Rice growers who sow straight into wet paddies need seed in straight rows, so that they can weed and harvest by machine. Tractors bog down, and broadcasting from the air leaves no rows. We want an agricultural seeding multirotor drone that shoots dry or coated rice seed into the mud in ten rows. It flies low over the field, stands on a firm dike while two people refill it, and rides between farms in a small trailer.

The seed has to leave well below the landing gear, so that the feet stay clear of the crop and the mud. Batteries are changed at the dike without tools. The motors must stop by radio, and also by one action at the aircraft with nothing opened. It works outdoors, in dust, splashed mud and its own downwash.

The maker is a small light-aircraft and farm-equipment workshop. It cannot lay up carbon or glass laminate.

| Target or limit | Value |
|---|---|
| Built a year | 20 |
| Rows | 10, at 250 mm |
| Payload of seed | 20 kg |
| Sowing rate, bare rice at 4 m/s | at least 60 kg/ha |
| Hover when filled up with bare rice | 0.14 h |
| Mean power in that hover | 6 kW |
| Mass with batteries, no seed | at most 30 kg |
| Packed for the trailer, standing on its feet | 3.4 x 1.0 x 0.8 m high |
| Seed outlets below the feet in flight | at least 100 mm |
| Hard landing at full load | three times its weight, shared by its feet |
| Failure of one rotor | controlled landing |

## Design

**1. What the loads are**

I allow 26 kg empty with batteries, so 46 kg at take-off with 20 kg of seed. A hard landing is then 46 x 9.81 x 3 = 1,350 N, or 340 N on each of four feet. The rows span 9 x 250 = 2,250 mm, so something at least that long must cross the aircraft.

**2. Carry the seed where it is sown**

One central tank with ten hoses is the obvious layout. The outer outlets lie 1,125 mm to the side. For grain to slide at 50°, the tank would stand 1.3 m above them, against 0.8 m in the trailer. Blowing seed along hoses of ten lengths would make the rows uneven.

Instead, ten complete seeders hang from a transverse boom, each with its own bin, metering wheel and blower. Four rotors sit on the same boom, so lift and load nearly cancel. In hover the rotors put 56 N x (1.14 + 0.48 m) = 91 N m on the boom at its centre clamp, and full seeders take back 81 N m.

**3. Eight rotors on two crossed tubes**

Four rotors would need 880 mm discs for the same disc loading, and one failure would bring the aircraft down. I use eight 24-inch propellers, at 540 and 1,200 mm from the centre on each tube. Neighbouring discs clear each other by 660 - 620 = 40 mm.

- **Need:** 56 N on a 0.30 m² disc takes 500 W ideally, or about 710 W at the shaft at a figure of merit of 0.7.
- **Motor:** it peaks at 3 N m and 5,100 r/min, which is 1,600 W. Scaled down, hover takes 3,900 r/min and 1.74 N m, against 1.8 rated. That margin is thin: a summer hover at 46 kg must show whether the motors need to be larger.
- **Reserve:** peak thrust is about 97 N, or 1.7 times the full weight.

**4. Tubes without laminate**

Both tubes are 35 x 1.5 mm aluminium. The arm's worst place is the cable slot between its two centre clamps. In a hard landing the foot load bends it there with about 230 N m. The slotted section has about 900 mm³, which gives about 255 MPa. 6061-T6 yields near 275 MPa, so the tubes are 7075-T6. Key screws enter on the neutral axis.

**5. Fold at one pivot**

Four hinged arms would put four joints into spars that carry these moments. Here both tubes run through, the arm 52.5 mm above the boom, and they scissor about the centre.

- A turntable turns on a ring between two acetal washers. Four disc-spring stacks press it down with 4 x 310 = 1,240 N. It would tip at 1,240 N x 56 mm = 69 N m.
- The fold stops at 75°. The boom's motors reach up into the arm's level, and the arm's legs must stay ahead of and behind the seeders.
- A lug meets one of two stop pins, where an index plunger locks it.
- Cables pass through the ring's 79 mm bore, where folding only bends them.

**6. Four feet on rough ground**

Four stiff legs would rock on two. The boom has straight tube legs; the arm has sprung blades of 5 mm 7075. At 340 N a blade gives several centimetres, so the other feet touch too. Its stress at the clamp's edge is 340 N x 218 mm / 175 mm³ = 420 MPa, against about 500 at yield. If the toe slides out 39 mm, it yields, so the bent shape has to be worked out and the blade thickened if need be.

**7. Meter, blow and place the seed**

- **Wheel:** nine pockets hold 21.9 cm³ a turn. At 40 r/min, 83% filling and 0.65 kg per litre that is 7.9 g/s of rice. The worm gearmotor gives 0.6 N m, or 20 N at the rim, and holds the wheel when it stops. A sprung baffle yields to a jammed grain.
- **Air:** a 30 mm blower gives 4.5 kPa through an 8 mm jet. Seed joins below the jet and never meets the blades.
- **Outlet:** fixed tubes below the feet would carry the landing. These slide up 140 mm, and air and weight push them out again. Standing takes 121 mm of that.

**8. Power and stopping**

6 kW for 0.14 h is 840 Wh. Two 6S 22 Ah packs in series hold 977 Wh at 44.4 V. Each tube has its own power board, and each rotor its own 60 A fuse. A key on the hood's tail, reached from outside, breaks the link between the packs. The battery covers slide off sideways after a plunger is pulled.

**Making it at 20 a year**

- *Tubes:* sawn, slotted and drilled in a jig.
- *Deck, turntable, blade legs:* laser-cut sheet, drilled; the blades are also bent while soft, then hardened to T6.
- *Clamps, mounts, hangers, leg sockets:* milled 6061, with inside corners blended for a 12 mm cutter.
- *Hood, cradle, metering parts, ducts:* sintered PA12, which needs no tooling. Bearing seats are bored afterwards, because sintered holes come out small.
- *Seed bins, 200 a year:* rotomoulded HDPE, as they are closed hollows.
- *Seeder housings, 200 pairs:* injection-moulded ASA with 1° of draft.
- *Tub:* vacuum-formed ASA.
- *Bought:* motors, controllers, propellers, batteries, gearmotors, blowers, flight controller, radar and radio.

**Assembly and service**

1. Screw stop pins, clamps and standoffs to the deck; stack washers, turntable and ring; fit the sprung screws.
2. Slide in both tubes and key them; pinch the boom.
3. Thread hangers, deck rims, mounts and leg fittings on from the centre outward, then pinch them and the arm.
4. Draw the motor leads through the tubes with their plugs on; fit motors and legs.
5. Fit converter, bulkheads and lower boards.
6. Build the seeders aside, hang them, and tie their leads behind the boom.
7. Fit radar, cradle, tub, hatches and hood.
8. Strap in the batteries, fit covers and propellers, and put in the key last.

For service, each of the eight outer seeders comes off by two screws and one plug; the two at the centre need the tub off first. A seeder's wheel comes out through a round side hatch.

**Check against the brief**

- *Ten rows at 250 mm:* met by ten seeders 250 mm apart. Straight rows and depth in the mud, under the downwash, aren't shown; they need a field test.
- *20 kg payload:* missed with bare rice. The bins hold about 1.7 litres each, some 11 kg in all. Only dense pelleted seed reaches 20 kg. Bare rice needs 20 kg / 10 / 0.65 kg per litre = 3.1 litres a bin, but hover would then take 175 A, or 7.8 kW, and miss both its time and its power. Before the bins' mould is ordered, the buyer must say which counts more: 20 kg of bare rice, or that hover.
- *60 kg/ha at 4 m/s:* met by calculation. 79 g/s over 10 m²/s is 79 kg/ha.
- *0.14 h with rice, at 6 kW:* to be tested. An estimated 135 A is 6.0 kW and uses 86% of the charge. At 20 kg, 175 A would empty the packs in 0.126 h.
- *30 kg:* met on the estimate of 26 kg; to be weighed.
- *Trailer:* met. It is 3.02 x 0.80 m folded, with the propellers laid along their tubes, and 0.67 m high.
- *Outlets 100 mm below the feet:* met, 121 mm.
- *Hard landing:* to be tested. The stresses above take a quarter of the load on each foot. The blades are softer than the straight legs, which take more on level ground; even 680 N on each gives the boom only about 155 MPa. If one blade leg lands first, its 340 N at 0.89 m exceeds the pivot's 69 N m, and the ring tilts until the spring stacks go flat. Its screws and threads must be sized for that 300 N m before release.
- *One rotor out:* to be tested. With an outer boom rotor lost, the boom's inner pair at 97 N and the arm's four at 64 N still lift about 450 N, but only for seconds, and heading may drift. The descent time has to be worked out against the motors' peak rating; if it is longer, they must be stronger.
- *Tool-free battery change:* met. Plungers, straps and plugs are worked by hand.
- *Refilling on a dike:* still open. Lids and hatches open by hand, but the buyer must say whether the dikes have room for feet that cover 1.57 x 1.81 m.
- *Two ways to stop:* met by radio, whose stop switch disarms all eight controllers, missed at the aircraft. The key takes one pull with nothing opened, but it lies inside the ring of propellers and can't be reached safely while they turn. Before release the aircraft needs a stop that cuts all eight motors by one action, without the radio, from safely outside the discs, which reach 1,200 + 310 = 1,510 mm from the centre. Two things have to be worked out: where its handle sits, so that it stays clear of the blades and still packs for the trailer, and how it cuts the packs or all eight throttle lines without tripping in flight. The model below doesn't have that stop yet, and it still has the 1.7-litre bins.
- *Splash and dust:* to be tested. Boards are coated and walled off, but the motors are vented and unsealed. Their maker must clear them for mud, or sealed ones must be fitted.

One more weak spot is the guide tubes. With the feet down, 19 mm of travel are left. The outer tubes lie 370 mm outboard of the straight legs, so 3° of roll uses it up and a tube takes load, an estimated 560 N. In a hard landing on the straight legs alone, the boom's middle sinks by some 20 mm, so the centre tubes may reach their stops too. Each stop is a hardened pin for that reason. Whether its PA12 seats and the hanger's grip carry the load is still to be calculated; if not, the tubes need more travel. The tubes' open mouths also confine landings to firm ground.

design.py (build123d, millimetres) builds the pieces and their assembly, and ends with product, the parts list, where each made piece names the folder of its shop programs. Its other words: bodies: what moves as one, the first standing still; joins: how the copies of a body hold; joints: a tree, each at 0 in the pose drawn; stops: copies that meet at the end of a range; followers: pushed along until they touch; springs: their two ends; cables: drawn only; order: each copy with the way it comes from, and how far; show: about six seconds of the product at work; beside: lies by the product; limbs: a latch, tab or flap that bends as part of its piece; yearly: how many are made in a year; spec: the ratings, loads, sizes and flows of such a product; drives: what moves each axis; tools: tool points with their payload; balances: it walks, flies, swims or balances. Part 1 of 4:

FILE: design.py
"""Eight-rotor rice seeding drone: two crossed tubes that scissor about the centre, and ten air-assisted seeders."""

import functools
import math

from build123d import *


# ---- Airframe ----
TUBE_D, TUBE_WALL = 35, 1.5
TUBE_L = 2440  # its ends lie within the outer motor mounts
BOOM_Z, FEET_Z = 552, 121
ROTOR_IN, ROTOR_OUT = 540, 1200
ROTOR_AT = (-ROTOR_OUT, -ROTOR_IN, ROTOR_IN, ROTOR_OUT)
SLOT_W, MOTOR_SLOT, LOOM_SLOT, ARM_LOOM_Y = 12, 24, 40, 62  # a lead passes with its XT60 plug on
TIE_X, TIE_W = (-1030, -975, -710, -475, -225, 245, 500, 797, 1020), 4
LANE, LANE_D = (27, -14.5), 11  # the seeders' leads, tied behind the boom
M3_CLEAR, M4_CLEAR, M3_SINK, RUBBER_GRIP = 3.4, 4.5, 6.9, 0.4

# ---- Slit clamps: tube clamp, motor mount and hangers ----
CLAMP_BORE, CLAMP_D, CLAMP_BLEND, LEAD_IN = 35.1, 41, 6.5, 0.5
EAR_W, EAR_REACH, PINCH_AT, SLIT = 12, 31.5, 27, 2
CLAMP_L, CLAMP_SEAT, CLAMP_PINCH_X = 40, 22, 12
CLAMP_HOLES, CLAMP_TAP_DEPTH = (28, 32), 10
KEY_SEAT, KEY_SPOT, KEY_HOLE = 20, 8, 4.1  # an M4 screw clocks each fixed fitting in a hole on the tube's neutral axis
MOUNT_L, MOUNT_SEAT, MOUNT_SEAT_W, MOUNT_PINCH_X, MOUNT_FLOOR = 56, 21, 56, 20, 3.5
MOUNT_ROUND, MOUNT_ROUND_H, LUG_W, LUG_ROOT = 62, 5, 10, 24
MOUNT_SCREWS, MOUNT_SPOT, GROMMET_ROOM = [(sx * 10, sy * 24) for sx in (-1, 1) for sy in (-1, 1)], 6.5, 2  # beside the tube
MOTOR_PCD = 30  # four M4, the base pattern of a 6215 motor
HANGER_L, HANGER_SEAT, HANGER_FOOT, HANGER_FOOT_T, HANGER_SCREWS = 12, 25, (-34, 44), 5, (-27, 37)
BOOM_CLAMP_X, ARM_CLAMP_Y = (-60, 60), (-140, 125)

# ---- Deck and folding pivot ----
DECK, DECK_T = (420, 370, 50), 3
DECK_Z = BOOM_Z + CLAMP_SEAT
HATCH, HATCH_PITCH = (66, 112, 14), (300, 152)
RIM_H, RIM_W = 20, 16
RIM_SCREWS = [(sx * x, sy * y) for x, y in ((201, 90), (90, 176)) for sx in (-1, 1) for sy in (-1, 1)]
RIM_KEEPERS = [(sx * 150, sy * 176) for sx in (-1, 1) for sy in (-1, 1)]
WASHER_T, TABLE_T = 1.5, 4  # the turntable swings clear over the hatches' lips
TABLE_Z = DECK_Z + DECK_T + WASHER_T
TABLE_TOP = TABLE_Z + TABLE_T
ARM_Z = TABLE_TOP + CLAMP_SEAT
TABLE_HALF = [(41, -163, 6), (43, -138, 10), (92, -108, 12), (92, 92, 12), (36, 128, 10), (30, 146, 6)]
PIVOT_BORE, PIVOT_SPIGOT, PIVOT_D, PIVOT_FLANGE, PIVOT_PCD = 79, 84, 104, 120, 95
PIVOT_SPIGOT_H, PIVOT_FLANGE_T, SPIGOT_PLAY, JOURNAL_PLAY, JOURNAL_EDGE = 3, 2.5, 0.2, 0.3, 0.3
# The ring stands clear of the deck. Four stacks of disc springs draw it down on the turntable with 1240 N, so the pivot has no play below 60 N m.
PIVOT_GAP, SHOULDER_D, SHOULDER_L, SHOULDER_HOLE = 0.5, 5, 8, 5.3
PIVOT_H, DISC_STACK = 2 * WASHER_T + TABLE_T - PIVOT_GAP, SHOULDER_L - DECK_T - PIVOT_GAP
FOLD, LOCK_R, LOCK_ANGLE, LOCK_PIN, LOCK_SLOT, LOCK_STROKE = 75, 173, 105, 5, (7.5, 5.5), 6  # behind the hood
LOCK_LUG, STOP_PIN, STOP_PIN_H, STOP_PIN_HOLE = 16, 8, 6, 4.1  # an M4 screw from below draws each stop pin down on the deck
TUB_TOP, TUB_FLOOR, TUB_FLANGE, TUB_H, TUB_T = (380, 334, 40), (362, 262, 20), (414, 364, 47), 50, 2  # top and floor have their corners cut to facets
TUB_CREASE, SERVICE_D, SERVICE_Y, SERVICE_Z = 16, 12, 52, 18
TUB_Z = DECK_Z - RIM_H - TUB_H
TUB_WINDOW_X, TUB_WINDOW_Y, TUB_WINDOW_R = (83, 170), (-112, 79), 12
TUB_NOTCH = 40
TUB_NOTCH_Y = (-TUB_NOTCH / 2, LANE[0] + 7)  # for the boom and the leads behind it
BULKHEAD_X, BULKHEAD_T, BULKHEAD_TABS = 81.4, 1.4, [(-8, s * 150) for s in (-1, 1)]

# ---- Legs ----
LEG_X, LEG_D, LEG_WALL, LEG_TOP, LEG_PIN, FOOT_SOLE = 755, 20, 1.5, 22, 42, 8
LEG_L = BOOM_Z - LEG_TOP - FEET_Z - FOOT_SOLE
SOCKET_L, SOCKET_D, SOCKET_DEPTH, SOCKET_SCREWS = 58, 27, 60, (-20, 0, 20)
SOCKET_BORE, SOCKET_BOSS, SOCKET_NECK, SOCKET_NECK_D = LEG_D + 0.2, 18, 12, 26
BLADE_Y, BLADE_T, BLADE_R, BLADE_ANGLE = 655, 5, 25, 71
BLADE_TOP_W, BLADE_TOE_W, BLADE_FLANGE, BLADE_TOE = 42, 30, (-20, 30), 24
BLADE_SCREWS = [(s * 6, 130) for s in (-1, 1)]  # on the slope; they fill two threads for accessories
BLADE_DROP = ARM_Z - CLAMP_SEAT - FEET_Z
BLADE_L = (BLADE_DROP - BLADE_T - (2 * BLADE_R + BLADE_T) * (1 - math.cos(math.radians(BLADE_ANGLE)))) / math.sin(math.radians(BLADE_ANGLE))

# ---- Propulsion; heights count from the tube's axis ----
ESC_D, ESC_H, ESC_SINK, BASE_H, MOTOR_D, STATOR_D, STATOR_H, MOTOR_H = 58, 12, 5, 6, 69, 62, 15, 34
MOTOR_Z = MOUNT_SEAT + ESC_H
PHASE_D = 5.5
HUB_H, PROP_SCREW_Y, BLADE_PIVOT = 12, 10, 23
# radius, chord, thickness, blade angle, rise: 24 x 8 inch
BLADE_ROWS = [(33, 18, 5, 4, 0), (55, 32, 5, 16, 0), (85, 50, 5, 20, 0), (125, 52, 4.5, 15, 1), (180, 44, 3.6, 11, 3), (240, 33, 2.8, 8, 5), (285, 23, 2, 7, 7), (310, 14, 1.4, 6, 8)]
AEROFOIL = ([(0.5, 0.05), (0.2, 0.55), (-0.15, 0.45), (-0.5, 0)], [(-0.5, -0.25), (0.2, -0.42), (0.5, -0.3)])  # in chords and thicknesses
PROP_ANGLES = (96, 83, 61, 44, -18, 0, 4, -3)  # boom from the left, then arm from the front
PROP_HANDS = (-1, 1, 1, -1, 1, -1, -1, 1)  # 1 turns anticlockwise seen from above

# ---- Hood and what it covers ----
HOOD_HALF = [(48, -168, 8), (52, -146, 10), (110, -120, 14), (110, 102, 14), (48, 134, 10), (42, 151, 8)]
HOOD_Z, HOOD_WALL = TABLE_Z + 1, 2
HOOD_ROWS = [(85, 1.0), (92, 0.98), (97, 0.91), (102, 0.75), (105, 0.5)]  # height, share of the full width
HOOD_CHANNEL, HOOD_LEDGE, HOOD_TOWER, HOOD_NOTCH = 95, 71, 121, 45
HOOD_SEAM, SEAM_GAP = [(60, -175), (60, -153), (32, -124), (32, 96), (37, 101), (37, 120), (55, 140), (55, 160)], 0.6  # the humps come off as battery covers
NOSE_SCREW, TAIL_SCREW = (25.5, -148), (31.5, TABLE_TOP + 45)  # x and y; x and z
PEG_D, PEG_Z, COVER_TABS, COVER_TAB_W = 6, TABLE_TOP + 9, ((-75, HOOD_ROWS[-1][0]), (82, HOOD_CHANNEL)), 16
LATCH_ALONG, LATCH_Z, LATCH_BUSH = 45, TABLE_TOP + 20, 10  # on the covers' rear faces
COVER_TRAVEL = 40  # then pegs and tabs are free, and it is lifted away
WINDOW, WINDOW_Y = (56, 76, 4), 46
MAST_Y, MAST_D, MAST_WALL, MAST_L, MAST_SOCKET = 107, 25, 2, 76, 15
ANTENNA_X, ANTENNA_Y, ANTENNA_L = 11, -155, 142
BATTERY, BATTERY_PLAY, BATTERY_X, BATTERY_Y, BATTERY_Z = (64, 192, 76), 2, 64.5, -22, TABLE_TOP + 9
# A cover's catch: a spring arm whose barb drops into a window in the tray's front wall; its lead-in and holding angles
CATCH_X, CATCH_ROOT, CATCH_T, CATCH_H, CATCH_BARB, CATCH_ANGLES = 80.5, 94, 2, 8, 2.3, (30, 60)
CATCH_Y, CATCH_Z, CATCH_WINDOW = BATTERY_Y - BATTERY[1] / 2 - BATTERY_PLAY - 2.3, BATTERY_Z + 1, 7
STRAP_Y, STRAP_W, STRAP_T = 72, 20, 1.2
CRADLE_SCREW_H = 4  # the heads lie well below the packs
CRADLE_SCREWS = [(sx * 80, BATTERY_Y + sy * 48) for sx in (-1, 1) for sy in (-1, 1)]
SHELF_Z, SHELF_T, SHELF_HALF, SHELF_Y = TABLE_TOP + 46, 2.5, 28.5, (-163, 146)
BESIDE_ARM, LINK_WAY, SIGNAL_WAY_Y = 22, (13, 38, 3), -64  # the ways of leads and plugs through the shelf
CONNECTOR, CONNECTOR_Y, CONNECTOR_SCREWS = (54, 50, 38), 121, [(sx * 21, sy * 19) for sx in (-1, 1) for sy in (-1, 1)]
KEY_H, KEY_BODY, CONTACT_D, CONTACT_L, CONTACT_PITCH = 18, (38, 20, 4), 10, 14, 15
PACK_PLUG_Y, PLUG_L, OUTLETS = -13, 18, [(-6.5, 31), (6.5, 31), (-21, 10), (21, 10)]  # on the main connector

# ---- Boards ----
# Sizes, screw holes and connectors
BOARD_T, POWER_T = 1.6, 2
POWER_BOARD, POWER_HOLES = (54, 96), [(sx * 22.5, sy * 43.5) for sx in (-1, 1) for sy in (-1, 1)]
POWER_PLUGS = {"in+": (-6.5, 41), "in-": (6.5, 41), "esc1": (-20.5, 9), "esc2": (-20.5, 28), "esc3": (20.5, 28), "esc4": (20.5, 9),
               "pwm1": (-20, -5), "pwm2": (-11, -5), "pwm3": (11, -5), "pwm4": (20, -5), "aux": (-8, -41), "throttle": (9, -41)}
POWER_LEADS, POWER_LEAD_HOLE, XT60_PITCH = ("in+", "in-"), 5.8, 7.2
UPPER_BOARD_Y, UPPER_BOARD_Z = -10, SHELF_Z + 4
STANDOFF_L, STANDOFF_AF = 45, 5.5
PACK_LEAD, SUPPLY_LEAD, MOTOR_LEAD = 9.5, 8, 3.6  # silicone wire of 25, 16 and 2.5 mm2
LOWER_BOARD_Y, LOWER_BOARD_TOP = -94, DECK_Z - STANDOFF_L
SEEDING_BOARD, SEEDING_Y, SEEDING_HOLES = (140, 56), 95, [(sx * 65, sy * 23) for sx in (-1, 1) for sy in (-1, 1)]
SEEDING_PLUGS = {**{f"row{k + 1}": (12 * k - 54, 17) for k in range(10)}, "supply": (60, -6), "control": (-64, -8), "radar": (-57, -8), "service": (20, -22)}
MODULE_BOARD, MODULE_BOARD_AT, MODULE_HOLES = (76, 42), (-2.5, 12, -365), [(-34, 17), (34, 17)]
MODULE_PLUGS = {"motor": (-22, 15), "bus": (-32, -1), "fan": (20, 15), "sensor": (32, -1)}
UNIT_X, UNIT_Y, UNIT_SCREW_Y = 55, -90, 44  # the converter under the deck
RADAR_Y = 43  # it hangs crosswise behind the boom, where its beam passes between the centre modules

# ---- Seeder module; its origin lies on the boom's axis ----
ROWS, ROW_PITCH = 10, 250
BIN_W, NECK_W, BIN_WALL, BIN_EDGE = 76, 52, 3, 9
BIN_TOP, BIN_BOTTOM, BIN_Y, NECK_Y = -HANGER_SEAT, -252, (-108, 62), (-50, 48)
BIN_SHOULDER, BIN_THROAT, BIN_WAIST = -116, -168, -182
LID_ANGLE, LID_START, LID, LID_H, LID_SHIFT = 22, -60, (76, 56, 8), 8, 4
FILL, FILL_AT = (52, 36, 8), 23
FUNNEL_MOUTH, FUNNEL_AT, FUNNEL_TOP = (76, 96, 12), (23, -85), CLAMP_SEAT - 3  # the centre bins' necks, under the deck's front hatches
OUTLET, OUTLET_Y = (32, 74, 6), 1
BIN_PINS, BIN_PIN_Z, BIN_PIN_D, BIN_PIN_L = (-32, 30), -238, 4, 60
NUT_PLATE, NUT_PLATE_Y = (30, 72.5, 4), sum(HANGER_SCREWS) / 2
NUT_PLATE_SCREWS = [(s * 10, NUT_PLATE_Y) for s in (-1, 1)]
HOUSING_W, HOUSING_Y, HOUSING_Z, HOUSING_R, HOUSING_WALL, DRAFT = 66, (-106, 58), (-392, -231), (24, 10), 2, 1
HOUSING_SCREWS = [(-42, -362.5), (42, -266)]
END_LEAN = math.tan(math.radians(3))  # front and back, where the mould shuts off
HOUSING_SEAM_Z, HOUSING_SEAM = -244, (1.2, 0.4)
BULGE_D, BULGE_H, BULGE_Y = 90, 9, 2
TAB_Y, TAB_W, TAB_H = -35, 26, 20
PLUG_Z, PLUG_D, PLUG_Y = -328, 10, 70
FLANGE_Z = -229
WHEEL_Y, WHEEL_Z, WHEEL_HATCH_D = -22, -305, 84
WHEEL_D, WHEEL_W, POCKETS, POCKET_W, POCKET_DEPTH, VANE = 60, 22, 9, 18.8, 8, 2
CHAMBER_X, CHAMBER_WALL, CHAMBER_MOUTH, HATCH_SEAT, HATCH_SCREW_R = (3.5, 26.5), 1.5, 64, 32.5, 37
SHAFT_D, SHAFT_FLAT, SHAFT_L, SHAFT_X, SHAFT_EDGE = 6, 2.5, 42, -9, 0.4
SCREW_FLAT_L, DRIVE_PIN_D, DRIVE_PIN_L, DRIVE_PIN_AT, REGISTER_PLAY = 6.5, 2, 16, 15.5, 0.08
COUPLING_D, COUPLING_L, COUPLING_HUB, COUPLING_SCREWS = 13, 16, 5.7, (3, 13)
BRUSH_Z, BRUSH_BACK, BRISTLES, BRUSH_SCREW = -266, 4, 2.4, (-28, -264.5)
BEARING_D, BEARING_W, BEARING_SPLIT = 13, 5, 8.2  # bearing 686, sealed on both sides
BEARING_SEAT = BEARING_D - 0.04
BOND_GAP = 0.3  # epoxy takes up the scatter of sintered seats
GEARBOX_X, GEARBOX_SCREWS = -19.6, [(-8, 9), (20, -9)]
BAFFLE_AT, BAFFLE_SWING, BAFFLE_ARM, SPRING_D, SPRING_WIRE, SPRING_L = (14, -328), 10, 14, 5, 0.5, 12
GUIDE_Y, GUIDE_D, GUIDE_WALL, GUIDE_L, GUIDE_TRAVEL = -78, 13, 1, 216, 140  # the tubes hang below the feet and slide in on landing
# Fully out, a tube is guided over 90 mm, by a polymer bush and its collar, against 150 of overhang: it slides while mu x side force / push stays under 0.23.
NOSE_D, NOSE_Z, BUSH_D, BUSH_BORE, BUSH_L = 20, -403, 15.3, 13.3, 10
COLLAR_D, COLLAR_L, COLLAR_FLAT, COLLAR_CUP, COLLAR_EDGE, GLUE_GAP = 23.4, 24, 9.7, (17, 18), 0.5, 0.1
COLLAR_Z = GUIDE_L - BOOM_Z
GUIDE_PIN_D, GUIDE_PIN_L, GUIDE_PIN_X = 3, 30, 10  # across the barrel, beside the blower's motor: the collar's upper stop
GUIDE_PIN_ENDS = [(GUIDE_PIN_X, GUIDE_Y + s * GUIDE_PIN_L / 2, COLLAR_Z + COLLAR_L + GUIDE_TRAVEL + GUIDE_PIN_D / 2) for s in (-1, 1)]
BARREL_D, BARREL_BORE, JET_BORE, JET_L = 27.2, 24, 8, 28
SEED_PORT, PORT_Z, PORT_TURN = (24, 10), -376, -28  # the window in the guide tube faces the chute
FAN_D, FAN_Z, FAN_SEAT, FAN_MOTOR_L, FAN_SCREW_X, FAN_LEAD = 30, -167, 4, 21, 19.5, (-11, 15.5)
COWL_SCREWS, FAN_LEAD_Y, SENSOR_AT = [(s * 19.5, -71) for s in (-1, 1)], -56.5, (-56, -343)
FAN_PLUG_WAY = (14, 7, 1)  # the blower's lead passes with its four-way JST XH plug on
DUCT_FLANGE_T, GUSSET_T, GUSSET_Y = 5, 3, -82  # they carry the push of a guide tube at its stop into the bin's socket

# ---- Radio ----
RADIO_AT, RADIO_TURN, RADIO_TOP = (1236, -572), 66, 60
RADIO_ROWS = [(0, 170, 110, 44), (12, 212, 148, 58), (32, 230, 164, 66), (50, 224, 158, 63), (60, 204, 142, 56)]  # height, width, depth, corner
GIMBAL_X, GIMBAL_Y, TABLET, TABLET_AT, TABLET_TILT = 58, 17, (220, 130, 8), (0, 56, 168), 26
RADIO_AERIAL, RADIO_SWITCH = (42, 84, 38), (86, 52, RADIO_TOP + 1)

ADD, CUT, KEEP = Mode.ADD, Mode.SUBTRACT, Mode.INTERSECT
ON_BASE = (Align.CENTER, Align.CENTER, Align.MIN)


# ======== Features ========

def block(xs, ys, zs, mode=ADD):
    with Locations((min(xs), min(ys), min(zs))):
        Box(*(abs(b - a) for a, b in (xs, ys, zs)), align=Align.MIN, mode=mode)


def rod(d, start, end, mode=ADD, end_d=None):
    """A cylinder, or a cone that ends at end_d."""
    way = Vector(end) - Vector(start)
    with Locations(Plane(start, z_dir=way)):
        if end_d is None:
            Cylinder(d / 2, way.length, align=ON_BASE, mode=mode)
        else:
            Cone(d / 2, end_d / 2, way.length, align=ON_BASE, mode=mode)


def outline(corners):
    """A polygon; a corner's third number is its radius."""
    turn = sum(a[0] * b[1] - b[0] * a[1] for a, b in zip(corners, [*corners[1:], corners[0]]))
    with BuildSketch() as sketch:
        Polygon(*[c[:2] for c in corners[::1 if turn > 0 else -1]], align=None)
        for x, y, *radius in corners:
            if radius:
                fillet(sketch.vertices().sort_by_distance((x, y, 0))[0], radius[0])
    return sketch.sketch


def both_sides(half):
    return [*half, *[(-x, *rest) for x, *rest in reversed(half)]]


def pad(size, at=(0, 0), grow=0):
    """A rectangle (width, depth, corner radius), grown all round."""
    with BuildSketch() as sketch:
        with Locations(at):
            RectangleRounded(size[0] + 2 * grow, size[1] + 2 * grow, size[2] + grow)
    return sketch.sketch


def grown(shape, amount):
    with BuildSketch() as sketch:
        add(shape)
        if amount:
            offset(amount=amount)
    return sketch.sketch


def prism(sketch, start, end, plane=Plane.XY, mode=ADD):
    extrude(plane.offset(start) * sketch, amount=end - start, dir=plane.z_dir, mode=mode)


def turned(corners, plane=Plane.XY, mode=ADD):
    """Corners (radius, height) revolved about the plane's normal."""
    revolve(plane * (Plane.XZ * outline(corners)), Axis(plane.origin, plane.z_dir), mode=mode)


def lofted(levels, mode=ADD, ruled=False):
    loft([Plane.XY.offset(z) * sketch for z, sketch in levels], ruled=ruled, mode=mode)


def countersink(at, way, depth):
    """A through hole for an ISO 10642 M3."""
    at, way = Vector(at), Vector(way)
    rod(M3_CLEAR, at, at + way * depth, CUT)
    rod(M3_SINK, at, at + way * (M3_SINK - M3_CLEAR) / 2, CUT, M3_CLEAR)


def polar(radius, angle):
    return radius * math.cos(math.radians(angle)), radius * math.sin(math.radians(angle))


def slot(length, width, at=(0, 0), turn=0):
    with BuildSketch() as sketch:
        with Locations(at):
            SlotOverall(length, width, rotation=turn)
    return sketch.sketch


def on_lug(radius, aside=0, fold=0):
    """A place in the frame of the turntable's lock lug."""
    return tuple(Vector(radius, aside).rotate(Axis.Z, LOCK_ANGLE + fold))[:2]


MOTOR_SCREWS = [polar(MOTOR_PCD / 2, 45 + 90 * k) for k in range(4)]
PHASES = [polar(22, 180 + 20 * k) for k in (-1, 0, 1)]
PIVOT_SCREWS = [polar(PIVOT_PCD / 2, 45 + 90 * k) for k in range(4)]
CLAMP_SCREWS = [(sx * CLAMP_HOLES[0] / 2, sy * CLAMP_HOLES[1] / 2) for sx in (-1, 1) for sy in (-1, 1)]
BOOM_CLAMP_SCREWS = [(at + x, y) for at in BOOM_CLAMP_X for x, y in CLAMP_SCREWS]
ARM_CLAMP_SCREWS = [(y, at + x) for at in ARM_CLAMP_Y for x, y in CLAMP_SCREWS]
LOCK_AT = on_lug(LOCK_R)
STOP_PINS = [on_lug(LOCK_R, s * (LOCK_LUG + STOP_PIN) / 2, fold) for s, fold in ((-1, 0), (1, FOLD))]  # each stops the lug with the plunger over its slot
BULKHEAD_SCREWS = [(s * BULKHEAD_X + x, y) for s in (-1, 1) for x, y in BULKHEAD_TABS]
BOARD_SCREWS = [(x, LOWER_BOARD_Y + y) for x, y in POWER_HOLES] + [(x, SEEDING_Y + y) for x, y in SEEDING_HOLES]
RADAR_SCREWS = [(s * UNIT_SCREW_Y, RADAR_Y) for s in (-1, 1)]
STANDOFFS = BOARD_SCREWS + RADAR_SCREWS
UNIT_SCREWS = [(UNIT_X, UNIT_Y + s * UNIT_SCREW_Y) for s in (-1, 1)]
DECK_THREADS = RIM_SCREWS + RIM_KEEPERS + UNIT_SCREWS + BULKHEAD_SCREWS
HATCHES = [(sx * HATCH_PITCH[0] / 2, sy * HATCH_PITCH[1] / 2) for sx in (-1, 1) for sy in (-1, 1)]
LID_PLACE = Pos(0, LID_START, BIN_TOP) * Rot(LID_ANGLE, 0, 0) * Pos(0, -FILL_AT, 0)
WHEEL_PLANE = Plane((0, WHEEL_Y, WHEEL_Z), x_dir=(0, 1, 0), z_dir=(1, 0, 0))
BOARD_PLANE = Plane(MODULE_BOARD_AT, x_dir=(0, -1, 0), z_dir=(-1, 0, 0))
GUIDE_PLACE = Pos(0, GUIDE_Y) * Rot(0, 0, PORT_TURN)


# ======== Airframe ========

# Cable slots: place along the tube, length, and the turn about it from the top, which thrust puts in compression.
MOTOR_SLOTS = [(x, MOTOR_SLOT, 0) for x in ROTOR_AT]
BOOM_SLOTS, ARM_SLOTS = [*MOTOR_SLOTS, (0, LOOM_SLOT, 90)], [*MOTOR_SLOTS, (ARM_LOOM_Y, LOOM_SLOT, 0)]
# Holes for the key screws: place along the tube, and side.
BOOM_KEYS = [(x, 1) for x in ROTOR_AT] + [(x, -1) for x in (*BOOM_CLAMP_X, -LEG_X, LEG_X)]
ARM_KEYS = [(x, 1) for x in ROTOR_AT] + [(x, -1) for x in (*ARM_CLAMP_Y, -BLADE_Y, BLADE_Y)]


def main_tube(slots, keys):
    with BuildPart() as part:
        with BuildSketch(Plane.YZ):
            Circle(TUBE_D / 2)
            Circle(TUBE_D / 2 - TUBE_WALL, mode=CUT)
        extrude(amount=TUBE_L / 2, both=True)
        for x, length, turn in slots:
            prism(slot(length, SLOT_W, (x, 0)), 0, TUBE_D, Plane(Rot(turn, 0, 0)), CUT)
        for x, side in keys:
            rod(KEY_HOLE, (x, 0, 0), (x, side * TUBE_D, 0), CUT)
    return part.part


def make_boom():
    return main_tube(BOOM_SLOTS, BOOM_KEYS)


def make_arm():
    return main_tube(ARM_SLOTS, ARM_KEYS)


def clamp_section(seat_ys, seat_zs, ear_angle):
    """Ring, seat and ear, blended for a 12 mm cutter."""
    with BuildSketch() as sketch:
        Circle(CLAMP_D / 2)
        with Locations((seat_ys[0], seat_zs[0])):
            Rectangle(seat_ys[1] - seat_ys[0], seat_zs[1] - seat_zs[0], align=Align.MIN)
        Rectangle(EAR_REACH, EAR_W, rotation=ear_angle, align=(Align.MIN, Align.CENTER))
        face = sketch.face()
        hollow = [v for v in sketch.vertices() if sum(face.is_inside(Vector(v) + Vector(polar(0.2, 7 + 15 * k))) for k in range(24)) > 13]
        fillet(hollow, CLAMP_BLEND)
    return sketch.sketch


def ear_plane(ear_angle):
    """x along the tube, y out along the ear, z along the pinch screws toward their heads."""
    return Plane(Rot(ear_angle, 0, 0))


def bore_and_slit(length, ear_angle, pinch_xs):
    r, half, ear = CLAMP_BORE / 2, length / 2, ear_plane(ear_angle)
    turned([(0, -half), (r + LEAD_IN, -half), (r, LEAD_IN - half), (r, half - LEAD_IN), (r + LEAD_IN, half), (0, half)], Plane.YZ, CUT)
    prism(outline([(-half, 0), (half, 0), (half, EAR_REACH), (-half, EAR_REACH)]), -SLIT / 2, SLIT / 2, ear, CUT)
    for x in pinch_xs:
        rod(M3_CLEAR, ear.from_local_coords((x, PINCH_AT, 0)), ear.from_local_coords((x, PINCH_AT, EAR_W / 2 + 1)), CUT)
        rod(3, ear.from_local_coords((x, PINCH_AT, 0)), ear.from_local_coords((x, PINCH_AT, -EAR_W / 2 - 1)), CUT)


def key_seat(side):
    rod(KEY_SPOT, (0, side * KEY_SEAT, 0), (0, side * CLAMP_D, 0), CUT)
    rod(4, (0, 0, 0), (0, side * KEY_SEAT, 0), CUT)


CLAMP_FORM = ((-CLAMP_D / 2, CLAMP_D / 2), (-CLAMP_SEAT, 0), 0)
MOUNT_FORM = ((-MOUNT_SEAT_W / 2, MOUNT_SEAT_W / 2), (MOUNT_SEAT - MOUNT_FLOOR, MOUNT_SEAT), -90)
SOCKET_FORM = ((-SOCKET_D / 2, SOCKET_D / 2), (-SOCKET_DEPTH, 0), 0)
HANGER_FORM = (HANGER_FOOT, (-HANGER_SEAT, HANGER_FOOT_T - HANGER_SEAT), 90)
CENTRE_HANGER_FORM = (*HANGER_FORM[:2], 0)  # its ear points aft, to clear the deck


def make_tube_clamp():
    with BuildPart() as part:
        prism(clamp_section(*CLAMP_FORM), -CLAMP_L / 2, CLAMP_L / 2, Plane.YZ)
        bore_and_slit(CLAMP_L, CLAMP_FORM[2], (-CLAMP_PINCH_X, CLAMP_PINCH_X))
        key_seat(-1)
        for x, y in CLAMP_SCREWS:
            rod(3, (x, y, -CLAMP_SEAT), (x, y, CLAMP_TAP_DEPTH - CLAMP_SEAT), CUT)
    return part.part


def lug_reliefs():
    """What is cut from the motor mount's ear to leave two lugs, in x and z."""
    inner, outer, low = MOUNT_PINCH_X - LUG_W / 2, MOUNT_PINCH_X + LUG_W / 2, -EAR_REACH - 10
    return [outline([(a, low), (b, low), (b, -LUG_ROOT, 3.5), (a, -LUG_ROOT, 3.5)]) for a, b in ((-outer - 12, -outer), (-inner, inner), (outer, outer + 12))]


def make_motor_mount():
    with BuildPart() as part:
        prism(clamp_section(*MOUNT_FORM), -MOUNT_L / 2, MOUNT_L / 2, Plane.YZ)
        bore_and_slit(MOUNT_L, MOUNT_FORM[2], (-MOUNT_PINCH_X, MOUNT_PINCH_X))
        for relief in lug_reliefs():
            prism(relief, -EAR_W, EAR_W, Plane.XZ, CUT)
        key_seat(1)
        with BuildSketch(Plane.XY.offset(MOUNT_SEAT)):
            Circle(MOUNT_L)
            Circle(MOUNT_ROUND / 2, mode=CUT)
        extrude(amount=-MOUNT_ROUND_H, mode=CUT)
        prism(grown(slot(MOTOR_SLOT, SLOT_W), GROMMET_ROOM), 0, MOUNT_SEAT, mode=CUT)
        for x, y in MOUNT_SCREWS:
            rod(M3_CLEAR, (x, y, 0), (x, y, MOUNT_SEAT), CUT)
            rod(MOUNT_SPOT, (x, y, 0), (x, y, MOUNT_SEAT - MOUNT_FLOOR), CUT)
    return part.part


def hanger(form):
    with BuildPart() as part:
        prism(clamp_section(*form), -HANGER_L / 2, HANGER_L / 2, Plane.YZ)
        bore_and_slit(HANGER_L, form[2], (0,))
        for y in HANGER_SCREWS:
            rod(M4_CLEAR, (0, y, -HANGER_SEAT), (0, y, HANGER_FOOT_T - HANGER_SEAT), CUT)
    return part.part


def make_hanger():
    return hanger(HANGER_FORM)


def make_centre_hanger():
    return hanger(CENTRE_HANGER_FORM)


def deck_blank():
    with BuildSketch() as sketch:
        RectangleRounded(*DECK)
        Circle(PIVOT_SPIGOT / 2, mode=CUT)
        with Locations(*HATCHES):
            RectangleRounded(*HATCH, mode=CUT)
        for fold in (0, FOLD):
            add(slot(*LOCK_SLOT, on_lug(LOCK_R, fold=fold), LOCK_ANGLE + fold), mode=CUT)
    return sketch.sketch


def make_deck():
    with BuildPart() as part:
        prism(deck_blank(), 0, DECK_T)
        for d, places in ((SHOULDER_HOLE, PIVOT_SCREWS), (STOP_PIN_HOLE, STOP_PINS), (3, DECK_THREADS)):
            with Locations(*places):
                Hole(d / 2)
        for x, y in BOOM_CLAMP_SCREWS + STANDOFFS:
            countersink((x, y, DECK_T), (0, 0, -1), DECK_T)
    return part.part


def turntable_blank():
    half, tip = LOCK_LUG / 2, LOCK_R + 9
    lug = [(*on_lug(radius, aside), corner) for radius, aside, corner in ((149, -half, 3), (tip, -half, 3), (tip, half, 3), (131, half, 6))]
    with BuildSketch() as sketch:
        add(outline([*TABLE_HALF, *lug, *both_sides(TABLE_HALF)[len(TABLE_HALF) + 2:]]))
        Circle(PIVOT_D / 2, mode=CUT)
        with Locations(*[(sx * 40, sy * 74) for sx in (-1, 1) for sy in (-1, 1)]):
            SlotOverall(42, 26, mode=CUT)
    return sketch.sketch


def make_turntable():
    with BuildPart() as part:
        prism(turntable_blank(), 0, TABLE_T)
        with Locations(LOCK_AT):
            Hole(8 / 2)
        with Locations(*CRADLE_SCREWS):
            Hole(3 / 2)
        for x, y in ARM_CLAMP_SCREWS:
            countersink((x, y, 0), (0, 0, 1), TABLE_T)
    return part.part


def make_pivot_ring():
    bore, spigot, journal, flange = PIVOT_BORE / 2, (PIVOT_SPIGOT - SPIGOT_PLAY) / 2, (PIVOT_D - JOURNAL_PLAY) / 2, PIVOT_FLANGE / 2
    low, top, c = -PIVOT_SPIGOT_H, PIVOT_H + PIVOT_FLANGE_T, LEAD_IN
    with BuildPart() as part:
        turned([(bore, low + c), (bore + c, low), (spigot - c, low), (spigot, low + c), (spigot, 0), (journal - JOURNAL_EDGE, 0), (journal, JOURNAL_EDGE),
                (journal, PIVOT_H), (flange, PIVOT_H), (flange, top), (bore + c, top), (bore, top - c)])
        with Locations(*PIVOT_SCREWS):
            Hole(4 / 2)
    return part.part


def make_thrust_washer():
    with BuildPart() as part:
        Cylinder(PIVOT_FLANGE / 2, WASHER_T, align=ON_BASE)
        Hole(PIVOT_D / 2 + 0.5)
    return part.part


def make_deck_rim():
    """One half of the bevelled frame between deck and tub; z = 0 is the deck's underside."""
    with BuildPart() as part:
        lofted([(-RIM_H, pad(DECK, grow=-3)), (-RIM_H / 2, pad(DECK)), (0, pad(DECK))], ruled=True)
        prism(pad(DECK, grow=-RIM_W), -RIM_H, 0, mode=CUT)
        lofted([(2 - RIM_H, pad(DECK, grow=-4.5)), (-RIM_H / 2, pad(DECK, grow=-2)), (0, pad(DECK, grow=-2))], CUT, True)
        for x, y in RIM_SCREWS + RIM_KEEPERS:
            rod(11, (x, y, -RIM_H), (x, y, 0))
            rod(M3_CLEAR + 0.6, (x, y, -RIM_H), (x, y, 0), CUT)
        for x, y in RIM_KEEPERS:
            rod(7.5, (x, y, -RIM_H), (x, y, -3), CUT)
        block((DECK[0] / 2 - RIM_W, DECK[0] / 2 - 1), (-TUB_NOTCH * 0.7, TUB_NOTCH * 0.7), (-RIM_H / 2, 0))
        rod(TUBE_D + 2, (0, 0, -CLAMP_SEAT), (DECK[0], 0, -CLAMP_SEAT), CUT)
        block((-DECK[0], 0.2), (-DECK[1], DECK[1]), (-RIM_H, 0), CUT)
    return part.part


def make_deck_hatch():
    """A sunken pan over the filler neck or the clamp screw of a centre module; z = 0 is the deck's top."""
    wall, beam, span, x = 1.2, 1.5, 38, HATCH[0] / 2 - 0.3
    with BuildPart() as part:
        prism(pad(HATCH, grow=3), 0, 0.8)
        prism(pad(HATCH, grow=-0.3), -DECK_T, 0)
        prism(pad(HATCH, grow=-5), wall - DECK_T, 0.8, mode=CUT)
        block((-12, 12), (2 - HATCH[1] / 2, HATCH[1] / 2 - 2), (wall - DECK_T, -0.4), CUT)  # nail grips
        for s in (-1, 1):  # a barb in the middle of a spring beam
            block((s * (x - 3), s * x), (-span / 2, span / 2), (-DECK_T, 0), CUT)
            block((s * (x - beam), s * x), (-span / 2 - 4, span / 2 + 4), (-DECK_T - 2.6, -0.6))
            barb = [(x, 0.2 - DECK_T), (x + 0.9, -DECK_T - 0.7), (x + 0.9, -DECK_T - 1), (x, -DECK_T - 2.6)]
            prism(outline([(s * a, b) for a, b in barb]), -4, 4, Plane.XZ)
    return part.part


def tub_form(inset):
    """The tub's outside, or with its wall as inset the room in it."""
    def level(width, depth, facet):
        x, y, r = width / 2 - 0.85 * inset, (depth - inset) / 2, TUB_CREASE - inset / 2
        facet -= 0.4 * inset
        return outline(both_sides([(x - facet, -y, r), (x, facet - y, r), (x, y - facet, r), (x - facet, y, r)]))

    with BuildPart() as part:
        lofted([(inset, level(*TUB_FLOOR)), (TUB_H - TUB_T + inset, level(*TUB_TOP))])
        fillet(part.edges().group_by(Axis.Z)[0], 8 - inset)
    return part.part


def tub_windows():
    size = (TUB_WINDOW_X[1] - TUB_WINDOW_X[0], TUB_WINDOW_Y[1] - TUB_WINDOW_Y[0], TUB_WINDOW_R)
    return [pad(size, (s * sum(TUB_WINDOW_X) / 2, sum(TUB_WINDOW_Y) / 2)) for s in (-1, 1)]


def make_tub():
    with BuildPart() as part:
        add(tub_form(0))
        prism(pad(TUB_FLANGE), TUB_H - TUB_T, TUB_H)
        add(tub_form(TUB_T), mode=CUT)
        for window in tub_windows():
            prism(window, 0, TUB_H, mode=CUT)
        block((-DECK[0], DECK[0]), TUB_NOTCH_Y, (BOOM_Z - TUB_NOTCH / 2 - TUB_Z, TUB_H), CUT)
        with Locations(*RIM_SCREWS):
            Hole(4 / 2)
        rod(SERVICE_D, *[SERVICE_PLANE.offset(z).origin for z in (1, -TUB_T - 1)], CUT)
    return part.part


def make_bulkhead():
    # A splash wall between a centre bin's window and the boards; z = 0 is the deck's underside
    side = outline(both_sides([(TUB_FLOOR[1] / 2 - 6, TUB_T + 1 - RIM_H - TUB_H), (TUB_TOP[1] / 2 - 5, -RIM_H - TUB_T), (TUB_TOP[1] / 2 - 5, 0)]))
    with BuildPart() as part:
        prism(side, -BULKHEAD_T / 2, BULKHEAD_T / 2, Plane.YZ)
        for way in (slot(2 * CLAMP_SEAT + TUBE_D + 1, TUBE_D + 1, turn=90), pad((26, 14, 3), (LANE[0] - 6, LANE[1] - CLAMP_SEAT))):
            prism(way, -BULKHEAD_T, BULKHEAD_T, Plane.YZ, CUT)
        for x, y in BULKHEAD_TABS:
            block((x - 6, 0), (y - 7, y + 7), (-3, 0))
            rod(M3_CLEAR + 0.6, (x, y, -3), (x, y, 0), CUT)
    return part.part


BLADE_KNEE = Axis((0, BLADE_FLANGE[1], -BLADE_R - BLADE_T), (-1, 0, 0))
BLADE_SLOPE = Plane(Pos(BLADE_KNEE.position) * Rot(-BLADE_ANGLE, 0, 0) * Pos(0, 0, BLADE_R + BLADE_T))


def make_blade_leg():
    """A tapered spring blade; y points outboard, z = 0 is the face on the clamp."""
    first, slope = BLADE_KNEE, BLADE_SLOPE
    second = Axis(slope.from_local_coords((0, BLADE_L, BLADE_R)), (1, 0, 0))
    with BuildPart() as part:
        block((-BLADE_TOP_W / 2, BLADE_TOP_W / 2), BLADE_FLANGE, (-BLADE_T, 0))
        revolve(part.faces().sort_by(Axis.Y)[-1], first, BLADE_ANGLE)
        prism(outline(both_sides([(BLADE_TOP_W / 2, 0), (BLADE_TOE_W / 2, BLADE_L)])), -BLADE_T, 0, slope)
        revolve(part.faces().sort_by(Axis.Z)[0], second, BLADE_ANGLE)
        heel = second.position.Y
        prism(outline(both_sides([(BLADE_TOE_W / 2, heel), (BLADE_TOE_W / 2, heel + BLADE_TOE, 5)])), -BLADE_DROP, BLADE_T - BLADE_DROP)
        for y, x in CLAMP_SCREWS:
            rod(M3_CLEAR, (x, y, -BLADE_T), (x, y, 0), CUT)
        for x, y in BLADE_SCREWS:
            rod(3, *[slope.from_local_coords((x, y, z)) for z in (1, -BLADE_T - 1)], CUT)
    return part.part


def make_boom_leg():
    with BuildPart() as part:
        rod(LEG_D, (0, 0, 0), (0, 0, -LEG_L))
        rod(LEG_D - 2 * LEG_WALL, (0, 0, 0), (0, 0, -LEG_L), CUT)
        rod(M4_CLEAR, (-LEG_D, 0, LEG_TOP - LEG_PIN), (LEG_D, 0, LEG_TOP - LEG_PIN), CUT)
    return part.part


def socket_flank():
    """What is cut from each side of the leg socket's stem, in x and z."""
    out = SOCKET_L / 2 + 11
    return outline([(out, -8), (SOCKET_BOSS, 8 - LEG_PIN, CLAMP_BLEND), (SOCKET_BOSS, -SOCKET_DEPTH - 8), (out, -SOCKET_DEPTH - 8)])


def make_leg_socket():
    """A gusseted tee, slit aft and keyed to the boom; a wing screw through the leg holds it."""
    r, neck = SOCKET_BORE / 2, SOCKET_NECK_D / 2
    with BuildPart() as part:
        prism(clamp_section(*SOCKET_FORM), -SOCKET_L / 2, SOCKET_L / 2, Plane.YZ)
        bore_and_slit(SOCKET_L, SOCKET_FORM[2], SOCKET_SCREWS)
        key_seat(-1)
        for plane in (Plane.XZ, Plane.XZ.rotated((0, 0, 180))):
            prism(socket_flank(), -SOCKET_D, SOCKET_D, plane, CUT)
        turned([(neck, -SOCKET_DEPTH), (SOCKET_D, -SOCKET_DEPTH), (SOCKET_D, SOCKET_NECK - SOCKET_DEPTH), (neck, SOCKET_NECK - SOCKET_DEPTH)], mode=CUT)
        turned([(0, -LEG_TOP), (r, -LEG_TOP), (r, LEAD_IN - SOCKET_DEPTH), (r + LEAD_IN, -SOCKET_DEPTH), (0, -SOCKET_DEPTH)], mode=CUT)
        rod(M4_CLEAR, (0, 0, -LEG_PIN), (SOCKET_BOSS, 0, -LEG_PIN), CUT)
        rod(4, (0, 0, -LEG_PIN), (-SOCKET_BOSS, 0, -LEG_PIN), CUT)
    return part.part


# ======== Hood and battery cradle ========

@functools.cache
def hood_form(inset):
    """The hood's outside, or with its wall as inset the room in it."""
    plan = grown(outline(both_sides(HOOD_HALF)), -inset)
    crown = [(z - inset * (share < 1), grown(outline(both_sides([(x * share, y * (0.55 + 0.45 * share), r * share) for x, y, r in HOOD_HALF])), -inset)) for z, share in HOOD_ROWS]
    with BuildPart() as part:
        lofted(crown)
        prism(plan, 0, HOOD_ROWS[0][0])
        # The channel between the two battery humps, and the antennas' ledge in the nose
        lofted([(HOOD_CHANNEL - inset, pad((68, 200, 8), (0, 100), inset)), (HOOD_TOWER, pad((84, 300, 8), (0, 70), inset))], CUT)
        prism(pad((66, 60, 6), (0, -170), inset), HOOD_LEDGE - inset, HOOD_TOWER, mode=CUT)
        lofted([(HOOD_LEDGE, pad((66, 42, 6), (0, MAST_Y + 17), -inset)), (HOOD_TOWER - inset, pad((60, 30, 6), (0, MAST_Y + 17), -inset))])
    return part.part


HOOD_SIDE, HOOD_BACK = HOOD_HALF[2][0], HOOD_HALF[-1][1]


def latch_plane(side, base=0):
    """On a cover's rear face, z outward; heights count from base."""
    start, end = (Vector(side * x, y, LATCH_Z - base) for x, y, _ in HOOD_HALF[3:5])
    way = (end - start).normalized()
    return Plane(start + way * LATCH_ALONG, x_dir=(0, 0, 1), z_dir=(side * way.Y, -side * way.X, 0))


def make_hood():
    """The fixed middle of the red housing, with the mast's socket and the antennas' holes."""
    socket_floor = HOOD_TOWER - MAST_SOCKET
    with BuildPart() as part:
        add(hood_form(0))
        add(hood_form(HOOD_WALL), mode=CUT)
        prism(outline(both_sides(HOOD_SEAM)), -1, HOOD_TOWER + 1, mode=KEEP)
        turned([(0, HOOD_CHANNEL - HOOD_WALL), (19, HOOD_CHANNEL - HOOD_WALL), (17, HOOD_TOWER + 1, 2), (0, HOOD_TOWER + 1)], Plane((0, MAST_Y, 0)))
        rod(MAST_D + 0.3, (0, MAST_Y, socket_floor), (0, MAST_Y, HOOD_TOWER + 1), CUT)
        rod(MAST_D - 2 * MAST_WALL, (0, MAST_Y, HOOD_LEDGE), (0, MAST_Y, socket_floor), CUT)
        prism(pad(WINDOW, (0, WINDOW_Y), -3.5), HOOD_LEDGE, HOOD_CHANNEL, mode=CUT)
        # Notches for the arm and the lock lug, and the window for the main key
        prism(pad((80, 2 * HOOD_NOTCH, 10)), 158, 170, Plane.XZ, CUT)
        for opening in (pad((TUBE_D + 5, 2 * HOOD_NOTCH, 18)), pad(KEY_BODY, (0, SHELF_Z + KEY_H - HOOD_Z), 1)):
            prism(opening, -155, -140, Plane.XZ, CUT)
        prism(slot(120, LOCK_LUG + 3, LOCK_AT, LOCK_ANGLE), 0, TABLE_T, mode=CUT)
        for s in (-1, 1):
            rod(6.5, (s * ANTENNA_X, ANTENNA_Y, HOOD_LEDGE - 5), (s * ANTENNA_X, ANTENNA_Y, HOOD_LEDGE), CUT)  # SMA bulkhead
            rod(M3_CLEAR + 0.6, (s * NOSE_SCREW[0], NOSE_SCREW[1], HOOD_LEDGE - 5), (s * NOSE_SCREW[0], NOSE_SCREW[1], HOOD_LEDGE), CUT)
            rod(M3_CLEAR + 0.6, (s * TAIL_SCREW[0], HOOD_BACK - 5, TAIL_SCREW[1] - HOOD_Z), (s * TAIL_SCREW[0], HOOD_BACK, TAIL_SCREW[1] - HOOD_Z), CUT)
    return part.part


def catch_plan():
    """The arm grows from the cover's slanted front wall."""
    lead, hold = (CATCH_BARB / math.tan(math.radians(angle)) for angle in CATCH_ANGLES)
    crest, tip, top, back = CATCH_X - hold, CATCH_X - hold - 1 - lead, CATCH_Y + CATCH_BARB, CATCH_Y - CATCH_T
    return outline([(CATCH_ROOT + 8, CATCH_Y), (CATCH_X, CATCH_Y), (crest, top), (crest - 1, top), (tip, CATCH_Y), (tip, back), (CATCH_ROOT + 4, back)])


@functools.cache
def make_right_cover():
    """A battery cover. It slides on from the side: two pegs enter the cradle, two tabs go under the hood, a catch holds its front end and an index plunger locks its rear."""
    seam, latch = HOOD_SEAM[2][0], latch_plane(1, HOOD_Z).from_local_coords
    with BuildPart() as part:
        add(hood_form(0))
        add(hood_form(HOOD_WALL), mode=CUT)
        prism(outline([*[(x + SEAM_GAP, y) for x, y in HOOD_SEAM], (2 * HOOD_SIDE, HOOD_SEAM[-1][1]), (2 * HOOD_SIDE, HOOD_SEAM[0][1])]), -1, HOOD_TOWER, mode=KEEP)
        for y, roof in COVER_TABS:
            under = roof - HOOD_WALL
            prism(outline([(seam - 3.5, under - 2.2), (seam + 3.5, under - 2.2), (seam + 3.5, under + 1), (seam + 1, under + 1), (seam + 1, under - 0.3), (seam - 2.5, under - 0.3), (seam - 3.5, under - 1.1)]),
                  -y - COVER_TAB_W / 2, COVER_TAB_W / 2 - y, Plane.XZ)
        for _, y in CRADLE_SCREWS[2:]:
            turned([(0, 1), (PEG_D / 2, 1), (PEG_D / 2, 10), (PEG_D / 2 - 1, 12), (0, 12)], Plane((HOOD_SIDE, y, PEG_Z - HOOD_Z), z_dir=(-1, 0, 0)))
        prism(catch_plan(), CATCH_Z - HOOD_Z, CATCH_Z + CATCH_H - HOOD_Z)
        rod(LATCH_BUSH + 8, latch((0, 0, -1)), latch((0, 0, TABLE_T - HOOD_WALL)))
        rod(LATCH_BUSH, latch((0, 0, -TABLE_T)), latch((0, 0, TABLE_T)), CUT)
    return part.part


def make_left_cover():
    with BuildPart() as part:
        add(make_right_cover())
        mirror(about=Plane.YZ, mode=Mode.REPLACE)
    return part.part

def make_battery_cradle():
    # Two battery trays and the walled avionics bay that bridges the arm, from the turntable's top up
    floor, shelf, peg_z, tail_z = (z - TABLE_TOP for z in (BATTERY_Z, SHELF_Z, PEG_Z, TAIL_SCREW[1]))
    ledge, roof = (HOOD_Z + z - HOOD_WALL - TABLE_TOP for z in (HOOD_LEDGE, HOOD_CHANNEL))
    inner, outer = (BATTERY_X + s * (BATTERY[0] / 2 + BATTERY_PLAY) for s in (-1, 1))
    ends = [BATTERY_Y + s * (BATTERY[1] / 2 + BATTERY_PLAY) for s in (-1, 1)]
    between = [BATTERY_Y + s * (STRAP_Y - STRAP_W / 2 - 0.5) for s in (-1, 1)]
    front, back, latch = SHELF_Y[0], CONNECTOR_Y - CONNECTOR[1] / 2 + 2, latch_plane(1, TABLE_TOP)
    wall = outline([(front, shelf - SHELF_T), (back, shelf - SHELF_T), (back, roof - 0.5), (-122, roof - 0.5), (-137, ledge + 10), (-137, ledge - 0.5), (front, ledge - 0.5)])
    with BuildPart() as part:
        block((inner + BATTERY_PLAY, outer - BATTERY_PLAY), (ends[0] - 2, ends[1] + 2), (floor - 3, floor))
        prism(pad((44, 70, 10), (BATTERY_X, BATTERY_Y)), 0, floor, mode=CUT)
        block((SHELF_HALF, inner + BATTERY_PLAY), between, (floor - 3, floor))
        block((SHELF_HALF, inner), between, (floor, shelf))
        block((outer - BATTERY_PLAY, outer + 2), between, (floor - 3, floor))
        block((outer, outer + 2), between, (floor, floor + 14))
        for y, s in zip(ends, (-1, 1)):
            block((inner + 10, outer - 14), (y, y + 2 * s), (floor, floor + 14))
        block((CATCH_X - CATCH_WINDOW, CATCH_X), (ends[0] - 2, ends[0]), (floor, floor + CATCH_H + 2), CUT)  # for the cover's catch
        for x, y in CRADLE_SCREWS[2:]:
            rod(14, (x, y, 0), (x, y, floor))
            rod(M3_SINK, (x, y, CRADLE_SCREW_H), (x, y, floor), CUT)
            countersink((x, y, CRADLE_SCREW_H), (0, 0, -1), floor)
            rod(PEG_D + 5, (outer, y, peg_z), (HOOD_SIDE - HOOD_WALL, y, peg_z))
            rod(PEG_D + 0.5, (outer - 1, y, peg_z), (HOOD_SIDE, y, peg_z), CUT)
        # The keeper for the cover's plunger, on a bracket behind the tray
        keeper = [tuple(latch.from_local_coords((0, v, -HOOD_WALL - 2)))[:2] for v in (-8, 8)]
        prism(outline([(inner + 10, ends[1] + 1), (outer - 14, ends[1] + 1), *sorted(keeper, reverse=True)]), floor - 3, floor)
        prism(outline([(u, v) for u, vs in ((BATTERY_Z - 3 - LATCH_Z, (-8, 8)), (7, (8, -8))) for v in vs]), -HOOD_WALL - 5, -HOOD_WALL - 1, latch)
        rod(LOCK_SLOT[1], latch.origin, latch.from_local_coords((0, 0, -10)), CUT)
        # The bay's wall, notched for the cover's tab, and the bosses for the hood
        prism(wall, SHELF_HALF, inner, Plane.YZ)
        prism(pad((COVER_TAB_W + 2, 6, 1), (COVER_TABS[1][0], roof)), SHELF_HALF, inner, Plane.YZ, CUT)
        rod(9, (*NOSE_SCREW, shelf - 1), (*NOSE_SCREW, ledge))
        rod(4, (*NOSE_SCREW, ledge - 8), (*NOSE_SCREW, ledge), CUT)
        rod(8.4, (TAIL_SCREW[0], HOOD_BACK - 24, tail_z), (TAIL_SCREW[0], HOOD_BACK - HOOD_WALL, tail_z))
        rod(4, (TAIL_SCREW[0], HOOD_BACK - 10, tail_z), (TAIL_SCREW[0], HOOD_BACK, tail_z), CUT)
        mirror(about=Plane.YZ)
        block((-SHELF_HALF, SHELF_HALF), SHELF_Y, (shelf - SHELF_T, shelf))
        block((-SHELF_HALF, SHELF_HALF), (front, front + 2), (shelf, ledge - 0.5))
        for x, y in POWER_HOLES:
            rod(7, (x, UPPER_BOARD_Y + y, shelf - 6), (x, UPPER_BOARD_Y + y, UPPER_BOARD_Z - TABLE_TOP))
            rod(2.3, (x, UPPER_BOARD_Y + y, shelf - 6), (x, UPPER_BOARD_Y + y, shelf + 4), CUT)
        for x, y in CONNECTOR_SCREWS:
            rod(M3_CLEAR, (x, CONNECTOR_Y + y, shelf - SHELF_T), (x, CONNECTOR_Y + y, shelf), CUT)
        for way in (slot(LOOM_SLOT + 2, SLOT_W + 2, (0, ARM_LOOM_Y), 90), pad((LINK_WAY[0], 9, 3), (-BESIDE_ARM, SIGNAL_WAY_Y)), *[pad(LINK_WAY, (s * BESIDE_ARM, ARM_LOOM_Y - 4)) for s in (-1, 1)]):
            prism(way, shelf - SHELF_T, shelf, mode=CUT)
    return part.part


def make_mast():
    with BuildPart() as part:
        Cylinder(MAST_D / 2, MAST_L, align=ON_BASE)
        Hole(MAST_D / 2 - MAST_WALL)
    return part.part


def make_status_window():
    with BuildPart() as part:
        prism(pad(WINDOW), 0, 2)
    return part.part


def bare_board(size, holes, thickness=BOARD_T):
    with BuildPart() as part:
        Box(*size, thickness, align=ON_BASE)
        with Locations(*holes):
            Hole(3.2 / 2)
    return part.part


def make_power_board():
    with BuildPart() as part:
        add(bare_board(POWER_BOARD, POWER_HOLES, POWER_T))
        with Locations(*[POWER_PLUGS[name] for name in POWER_LEADS]):
            Hole(POWER_LEAD_HOLE / 2)
    return part.part


def make_seeding_board():
    return bare_board(SEEDING_BOARD, SEEDING_HOLES)


def make_module_board():
    return bare_board(MODULE_BOARD, MODULE_HOLES)


# ======== Seeder module ========

def bin_side():
    """The bin's outline in y and z."""
    brow = BIN_TOP - (LID_START - BIN_Y[0]) * math.tan(math.radians(LID_ANGLE))
    return outline([(BIN_Y[1], BIN_TOP, 12), (LID_START, BIN_TOP, 12), (BIN_Y[0], brow, 12), (BIN_Y[0], BIN_SHOULDER, 12), (NECK_Y[0], BIN_THROAT, 12),
                    (NECK_Y[0], BIN_BOTTOM, 10), (NECK_Y[1], BIN_BOTTOM, 10), (NECK_Y[1], BIN_WAIST - 8, 120), (BIN_Y[1], BIN_SHOULDER - 8, 140)])


def bin_form(inset):
    """The bin's outside, or with its wall as inset the room in it."""
    front = outline(both_sides([(NECK_W / 2, BIN_BOTTOM - 20), (NECK_W / 2, BIN_WAIST, 140), (BIN_W / 2, BIN_SHOULDER, 160), (BIN_W / 2, 0)]))
    with BuildPart() as part:
        prism(grown(bin_side(), -inset), -BIN_W, BIN_W, Plane.YZ)
        prism(grown(front, -inset), -200, 200, Plane.XZ, KEEP)
        fillet([e for e in part.edges() if abs(e.center().X) > 1], BIN_EDGE - inset)
    return part.part


def make_seed_bin():
    with BuildPart() as part:
        add(bin_form(0))
        add(bin_form(BIN_WALL), mode=CUT)
        prism(pad(FILL), -BIN_WALL - 2, 1, Plane(LID_PLACE), CUT)
        prism(pad(OUTLET, (0, OUTLET_Y)), BIN_BOTTOM - 1, BIN_BOTTOM + BIN_WALL + 2, mode=CUT)
        for y in HANGER_SCREWS:
            rod(M4_CLEAR, (0, y, BIN_TOP), (0, y, BIN_TOP - 2 * BIN_WALL), CUT)
        for x, y in NUT_PLATE_SCREWS:
            rod(M3_CLEAR, (x, y, BIN_TOP), (x, y, BIN_TOP - 2 * BIN_WALL), CUT)
        for y in BIN_PINS:
            rod(BIN_PIN_D + 0.2, (-NECK_W, y, BIN_PIN_Z), (NECK_W, y, BIN_PIN_Z), CUT)
    return part.part


def nut_plate_blank():
    """It rises through the bin's outlet on a mandrel that fits its two windows, and is screwed to the roof from outside."""
    with BuildSketch() as sketch:
        with Locations((0, NUT_PLATE_Y)):
            RectangleRounded(*NUT_PLATE[:2], 6)
            with GridLocations(1, 31, 1, 2):
                RectangleRounded(20, 20, 5, mode=CUT)
    return sketch.sketch


def make_nut_plate():
    with BuildPart() as part:
        prism(nut_plate_blank(), 0, NUT_PLATE[2])
        with Locations(*[(0, y) for y in HANGER_SCREWS]):
            Hole(4 / 2)
        with Locations(*NUT_PLATE_SCREWS):
            Hole(3 / 2)
    return part.part


LID_WALL = 1.5


def filler_spigot():
    """A shoulder that seats on the bin, a spigot that enters the filler, and two arms that snap under the bin's wall."""
    wall, arm_w, x, top = LID_WALL, 17, FILL[0] / 2 - 0.3, LID_H - LID_WALL
    prism(pad(FILL, grow=2.2), 0, top)
    prism(pad(FILL, grow=-0.3), -BIN_WALL, 0)
    prism(pad(FILL, grow=-0.3 - wall), -BIN_WALL, top, mode=CUT)
    block((-x - 1, x + 1), (-arm_w / 2 - 1, arm_w / 2 + 1), (-BIN_WALL, top), CUT)
    arm = [(x - wall, top), (x, top), (x, 0.3 - BIN_WALL), (x + 0.9, -BIN_WALL - 0.6), (x + 0.9, -BIN_WALL - 1.2), (x - 0.3, -BIN_WALL - 3.5), (x - wall, -BIN_WALL - 3.5)]
    for s in (-1, 1):
        prism(outline([(s * a, b) for a, b in arm]), -arm_w / 2, arm_w / 2, Plane.XZ)


def make_lid():
    with BuildPart() as part:
        prism(pad(LID, (0, -LID_SHIFT)), 0, LID_H)
        fillet(part.edges().group_by(Axis.Z)[-1], 2.5)
        prism(pad(LID, (0, -LID_SHIFT), -LID_WALL), 0, LID_H - LID_WALL, mode=CUT)
        filler_spigot()
    return part.part


def filler_neck(side):
    # A funnel from a centre bin's filler up to the deck, whose hatch is its lid
    mouth = LID_PLACE.inverse() * Pos(side * FUNNEL_AT[0], FUNNEL_AT[1], FUNNEL_TOP)
    with BuildPart() as part:
        filler_spigot()
        for at_foot, at_mouth, mode in ((2.2, 1.4, ADD), (-0.3 - LID_WALL, 0, CUT)):
            prism(pad(FILL, grow=at_foot), LID_H - LID_WALL, LID_H, mode=mode)
            loft([Pos(0, 0, LID_H) * pad(FILL, grow=at_foot), mouth * pad(FUNNEL_MOUTH, grow=at_mouth)], mode=mode)
    return part.part


def make_left_filler_neck():
    return filler_neck(-1)


def make_right_filler_neck():
    return filler_neck(1)


def chute(grow=0):
    """Levels of the passage from the guide tube's window up to the wheel; its floor slopes 55 degrees or more."""
    return [(PORT_Z - 11, GUIDE_PLACE * pad((9, 7, 3), (0, 2.5), grow)), (PORT_Z + 14, GUIDE_PLACE * pad((13, 16, 4), (0, 15), grow)),
            (BAFFLE_AT[1] - 2.5, pad((CHAMBER_X[1] - CHAMBER_X[0] - 0.4, 18.5, 4), (sum(CHAMBER_X) / 2, -50.5), grow))]


def chamber_side():
    """The wheel chamber in y and z: filling slope and baffle pocket behind, the brush over the crest, the seed's fall in front."""
    y, z = BAFFLE_AT
    roof, back = WHEEL_Z + WHEEL_D / 2 + 5.3, y + 2 + SPRING_L
    open_stop = y + Vector(2, 22).rotate(Axis.Z, -BAFFLE_SWING).X
    return [(-45, roof), (WHEEL_Y - 8, roof), (WHEEL_Y - 4, BRUSH_Z - 1.5), (WHEEL_Y + 8, BRUSH_Z - 1.5), (WHEEL_Y + 10, roof), (30, roof),
            (y - 3, z + 28), (y - 3, z + 26), (open_stop, z + 26), (open_stop, z + 20), (back, z + 20), (back, z + 8),
            (y + 6, z + 8), (y + 6, z - 5), (y + 2, z - 5), (y + 2, z - 10), (-26, z - 10), (-37, z - 7), (-40, z - 3), (-60, z - 3), (-60, -285)]
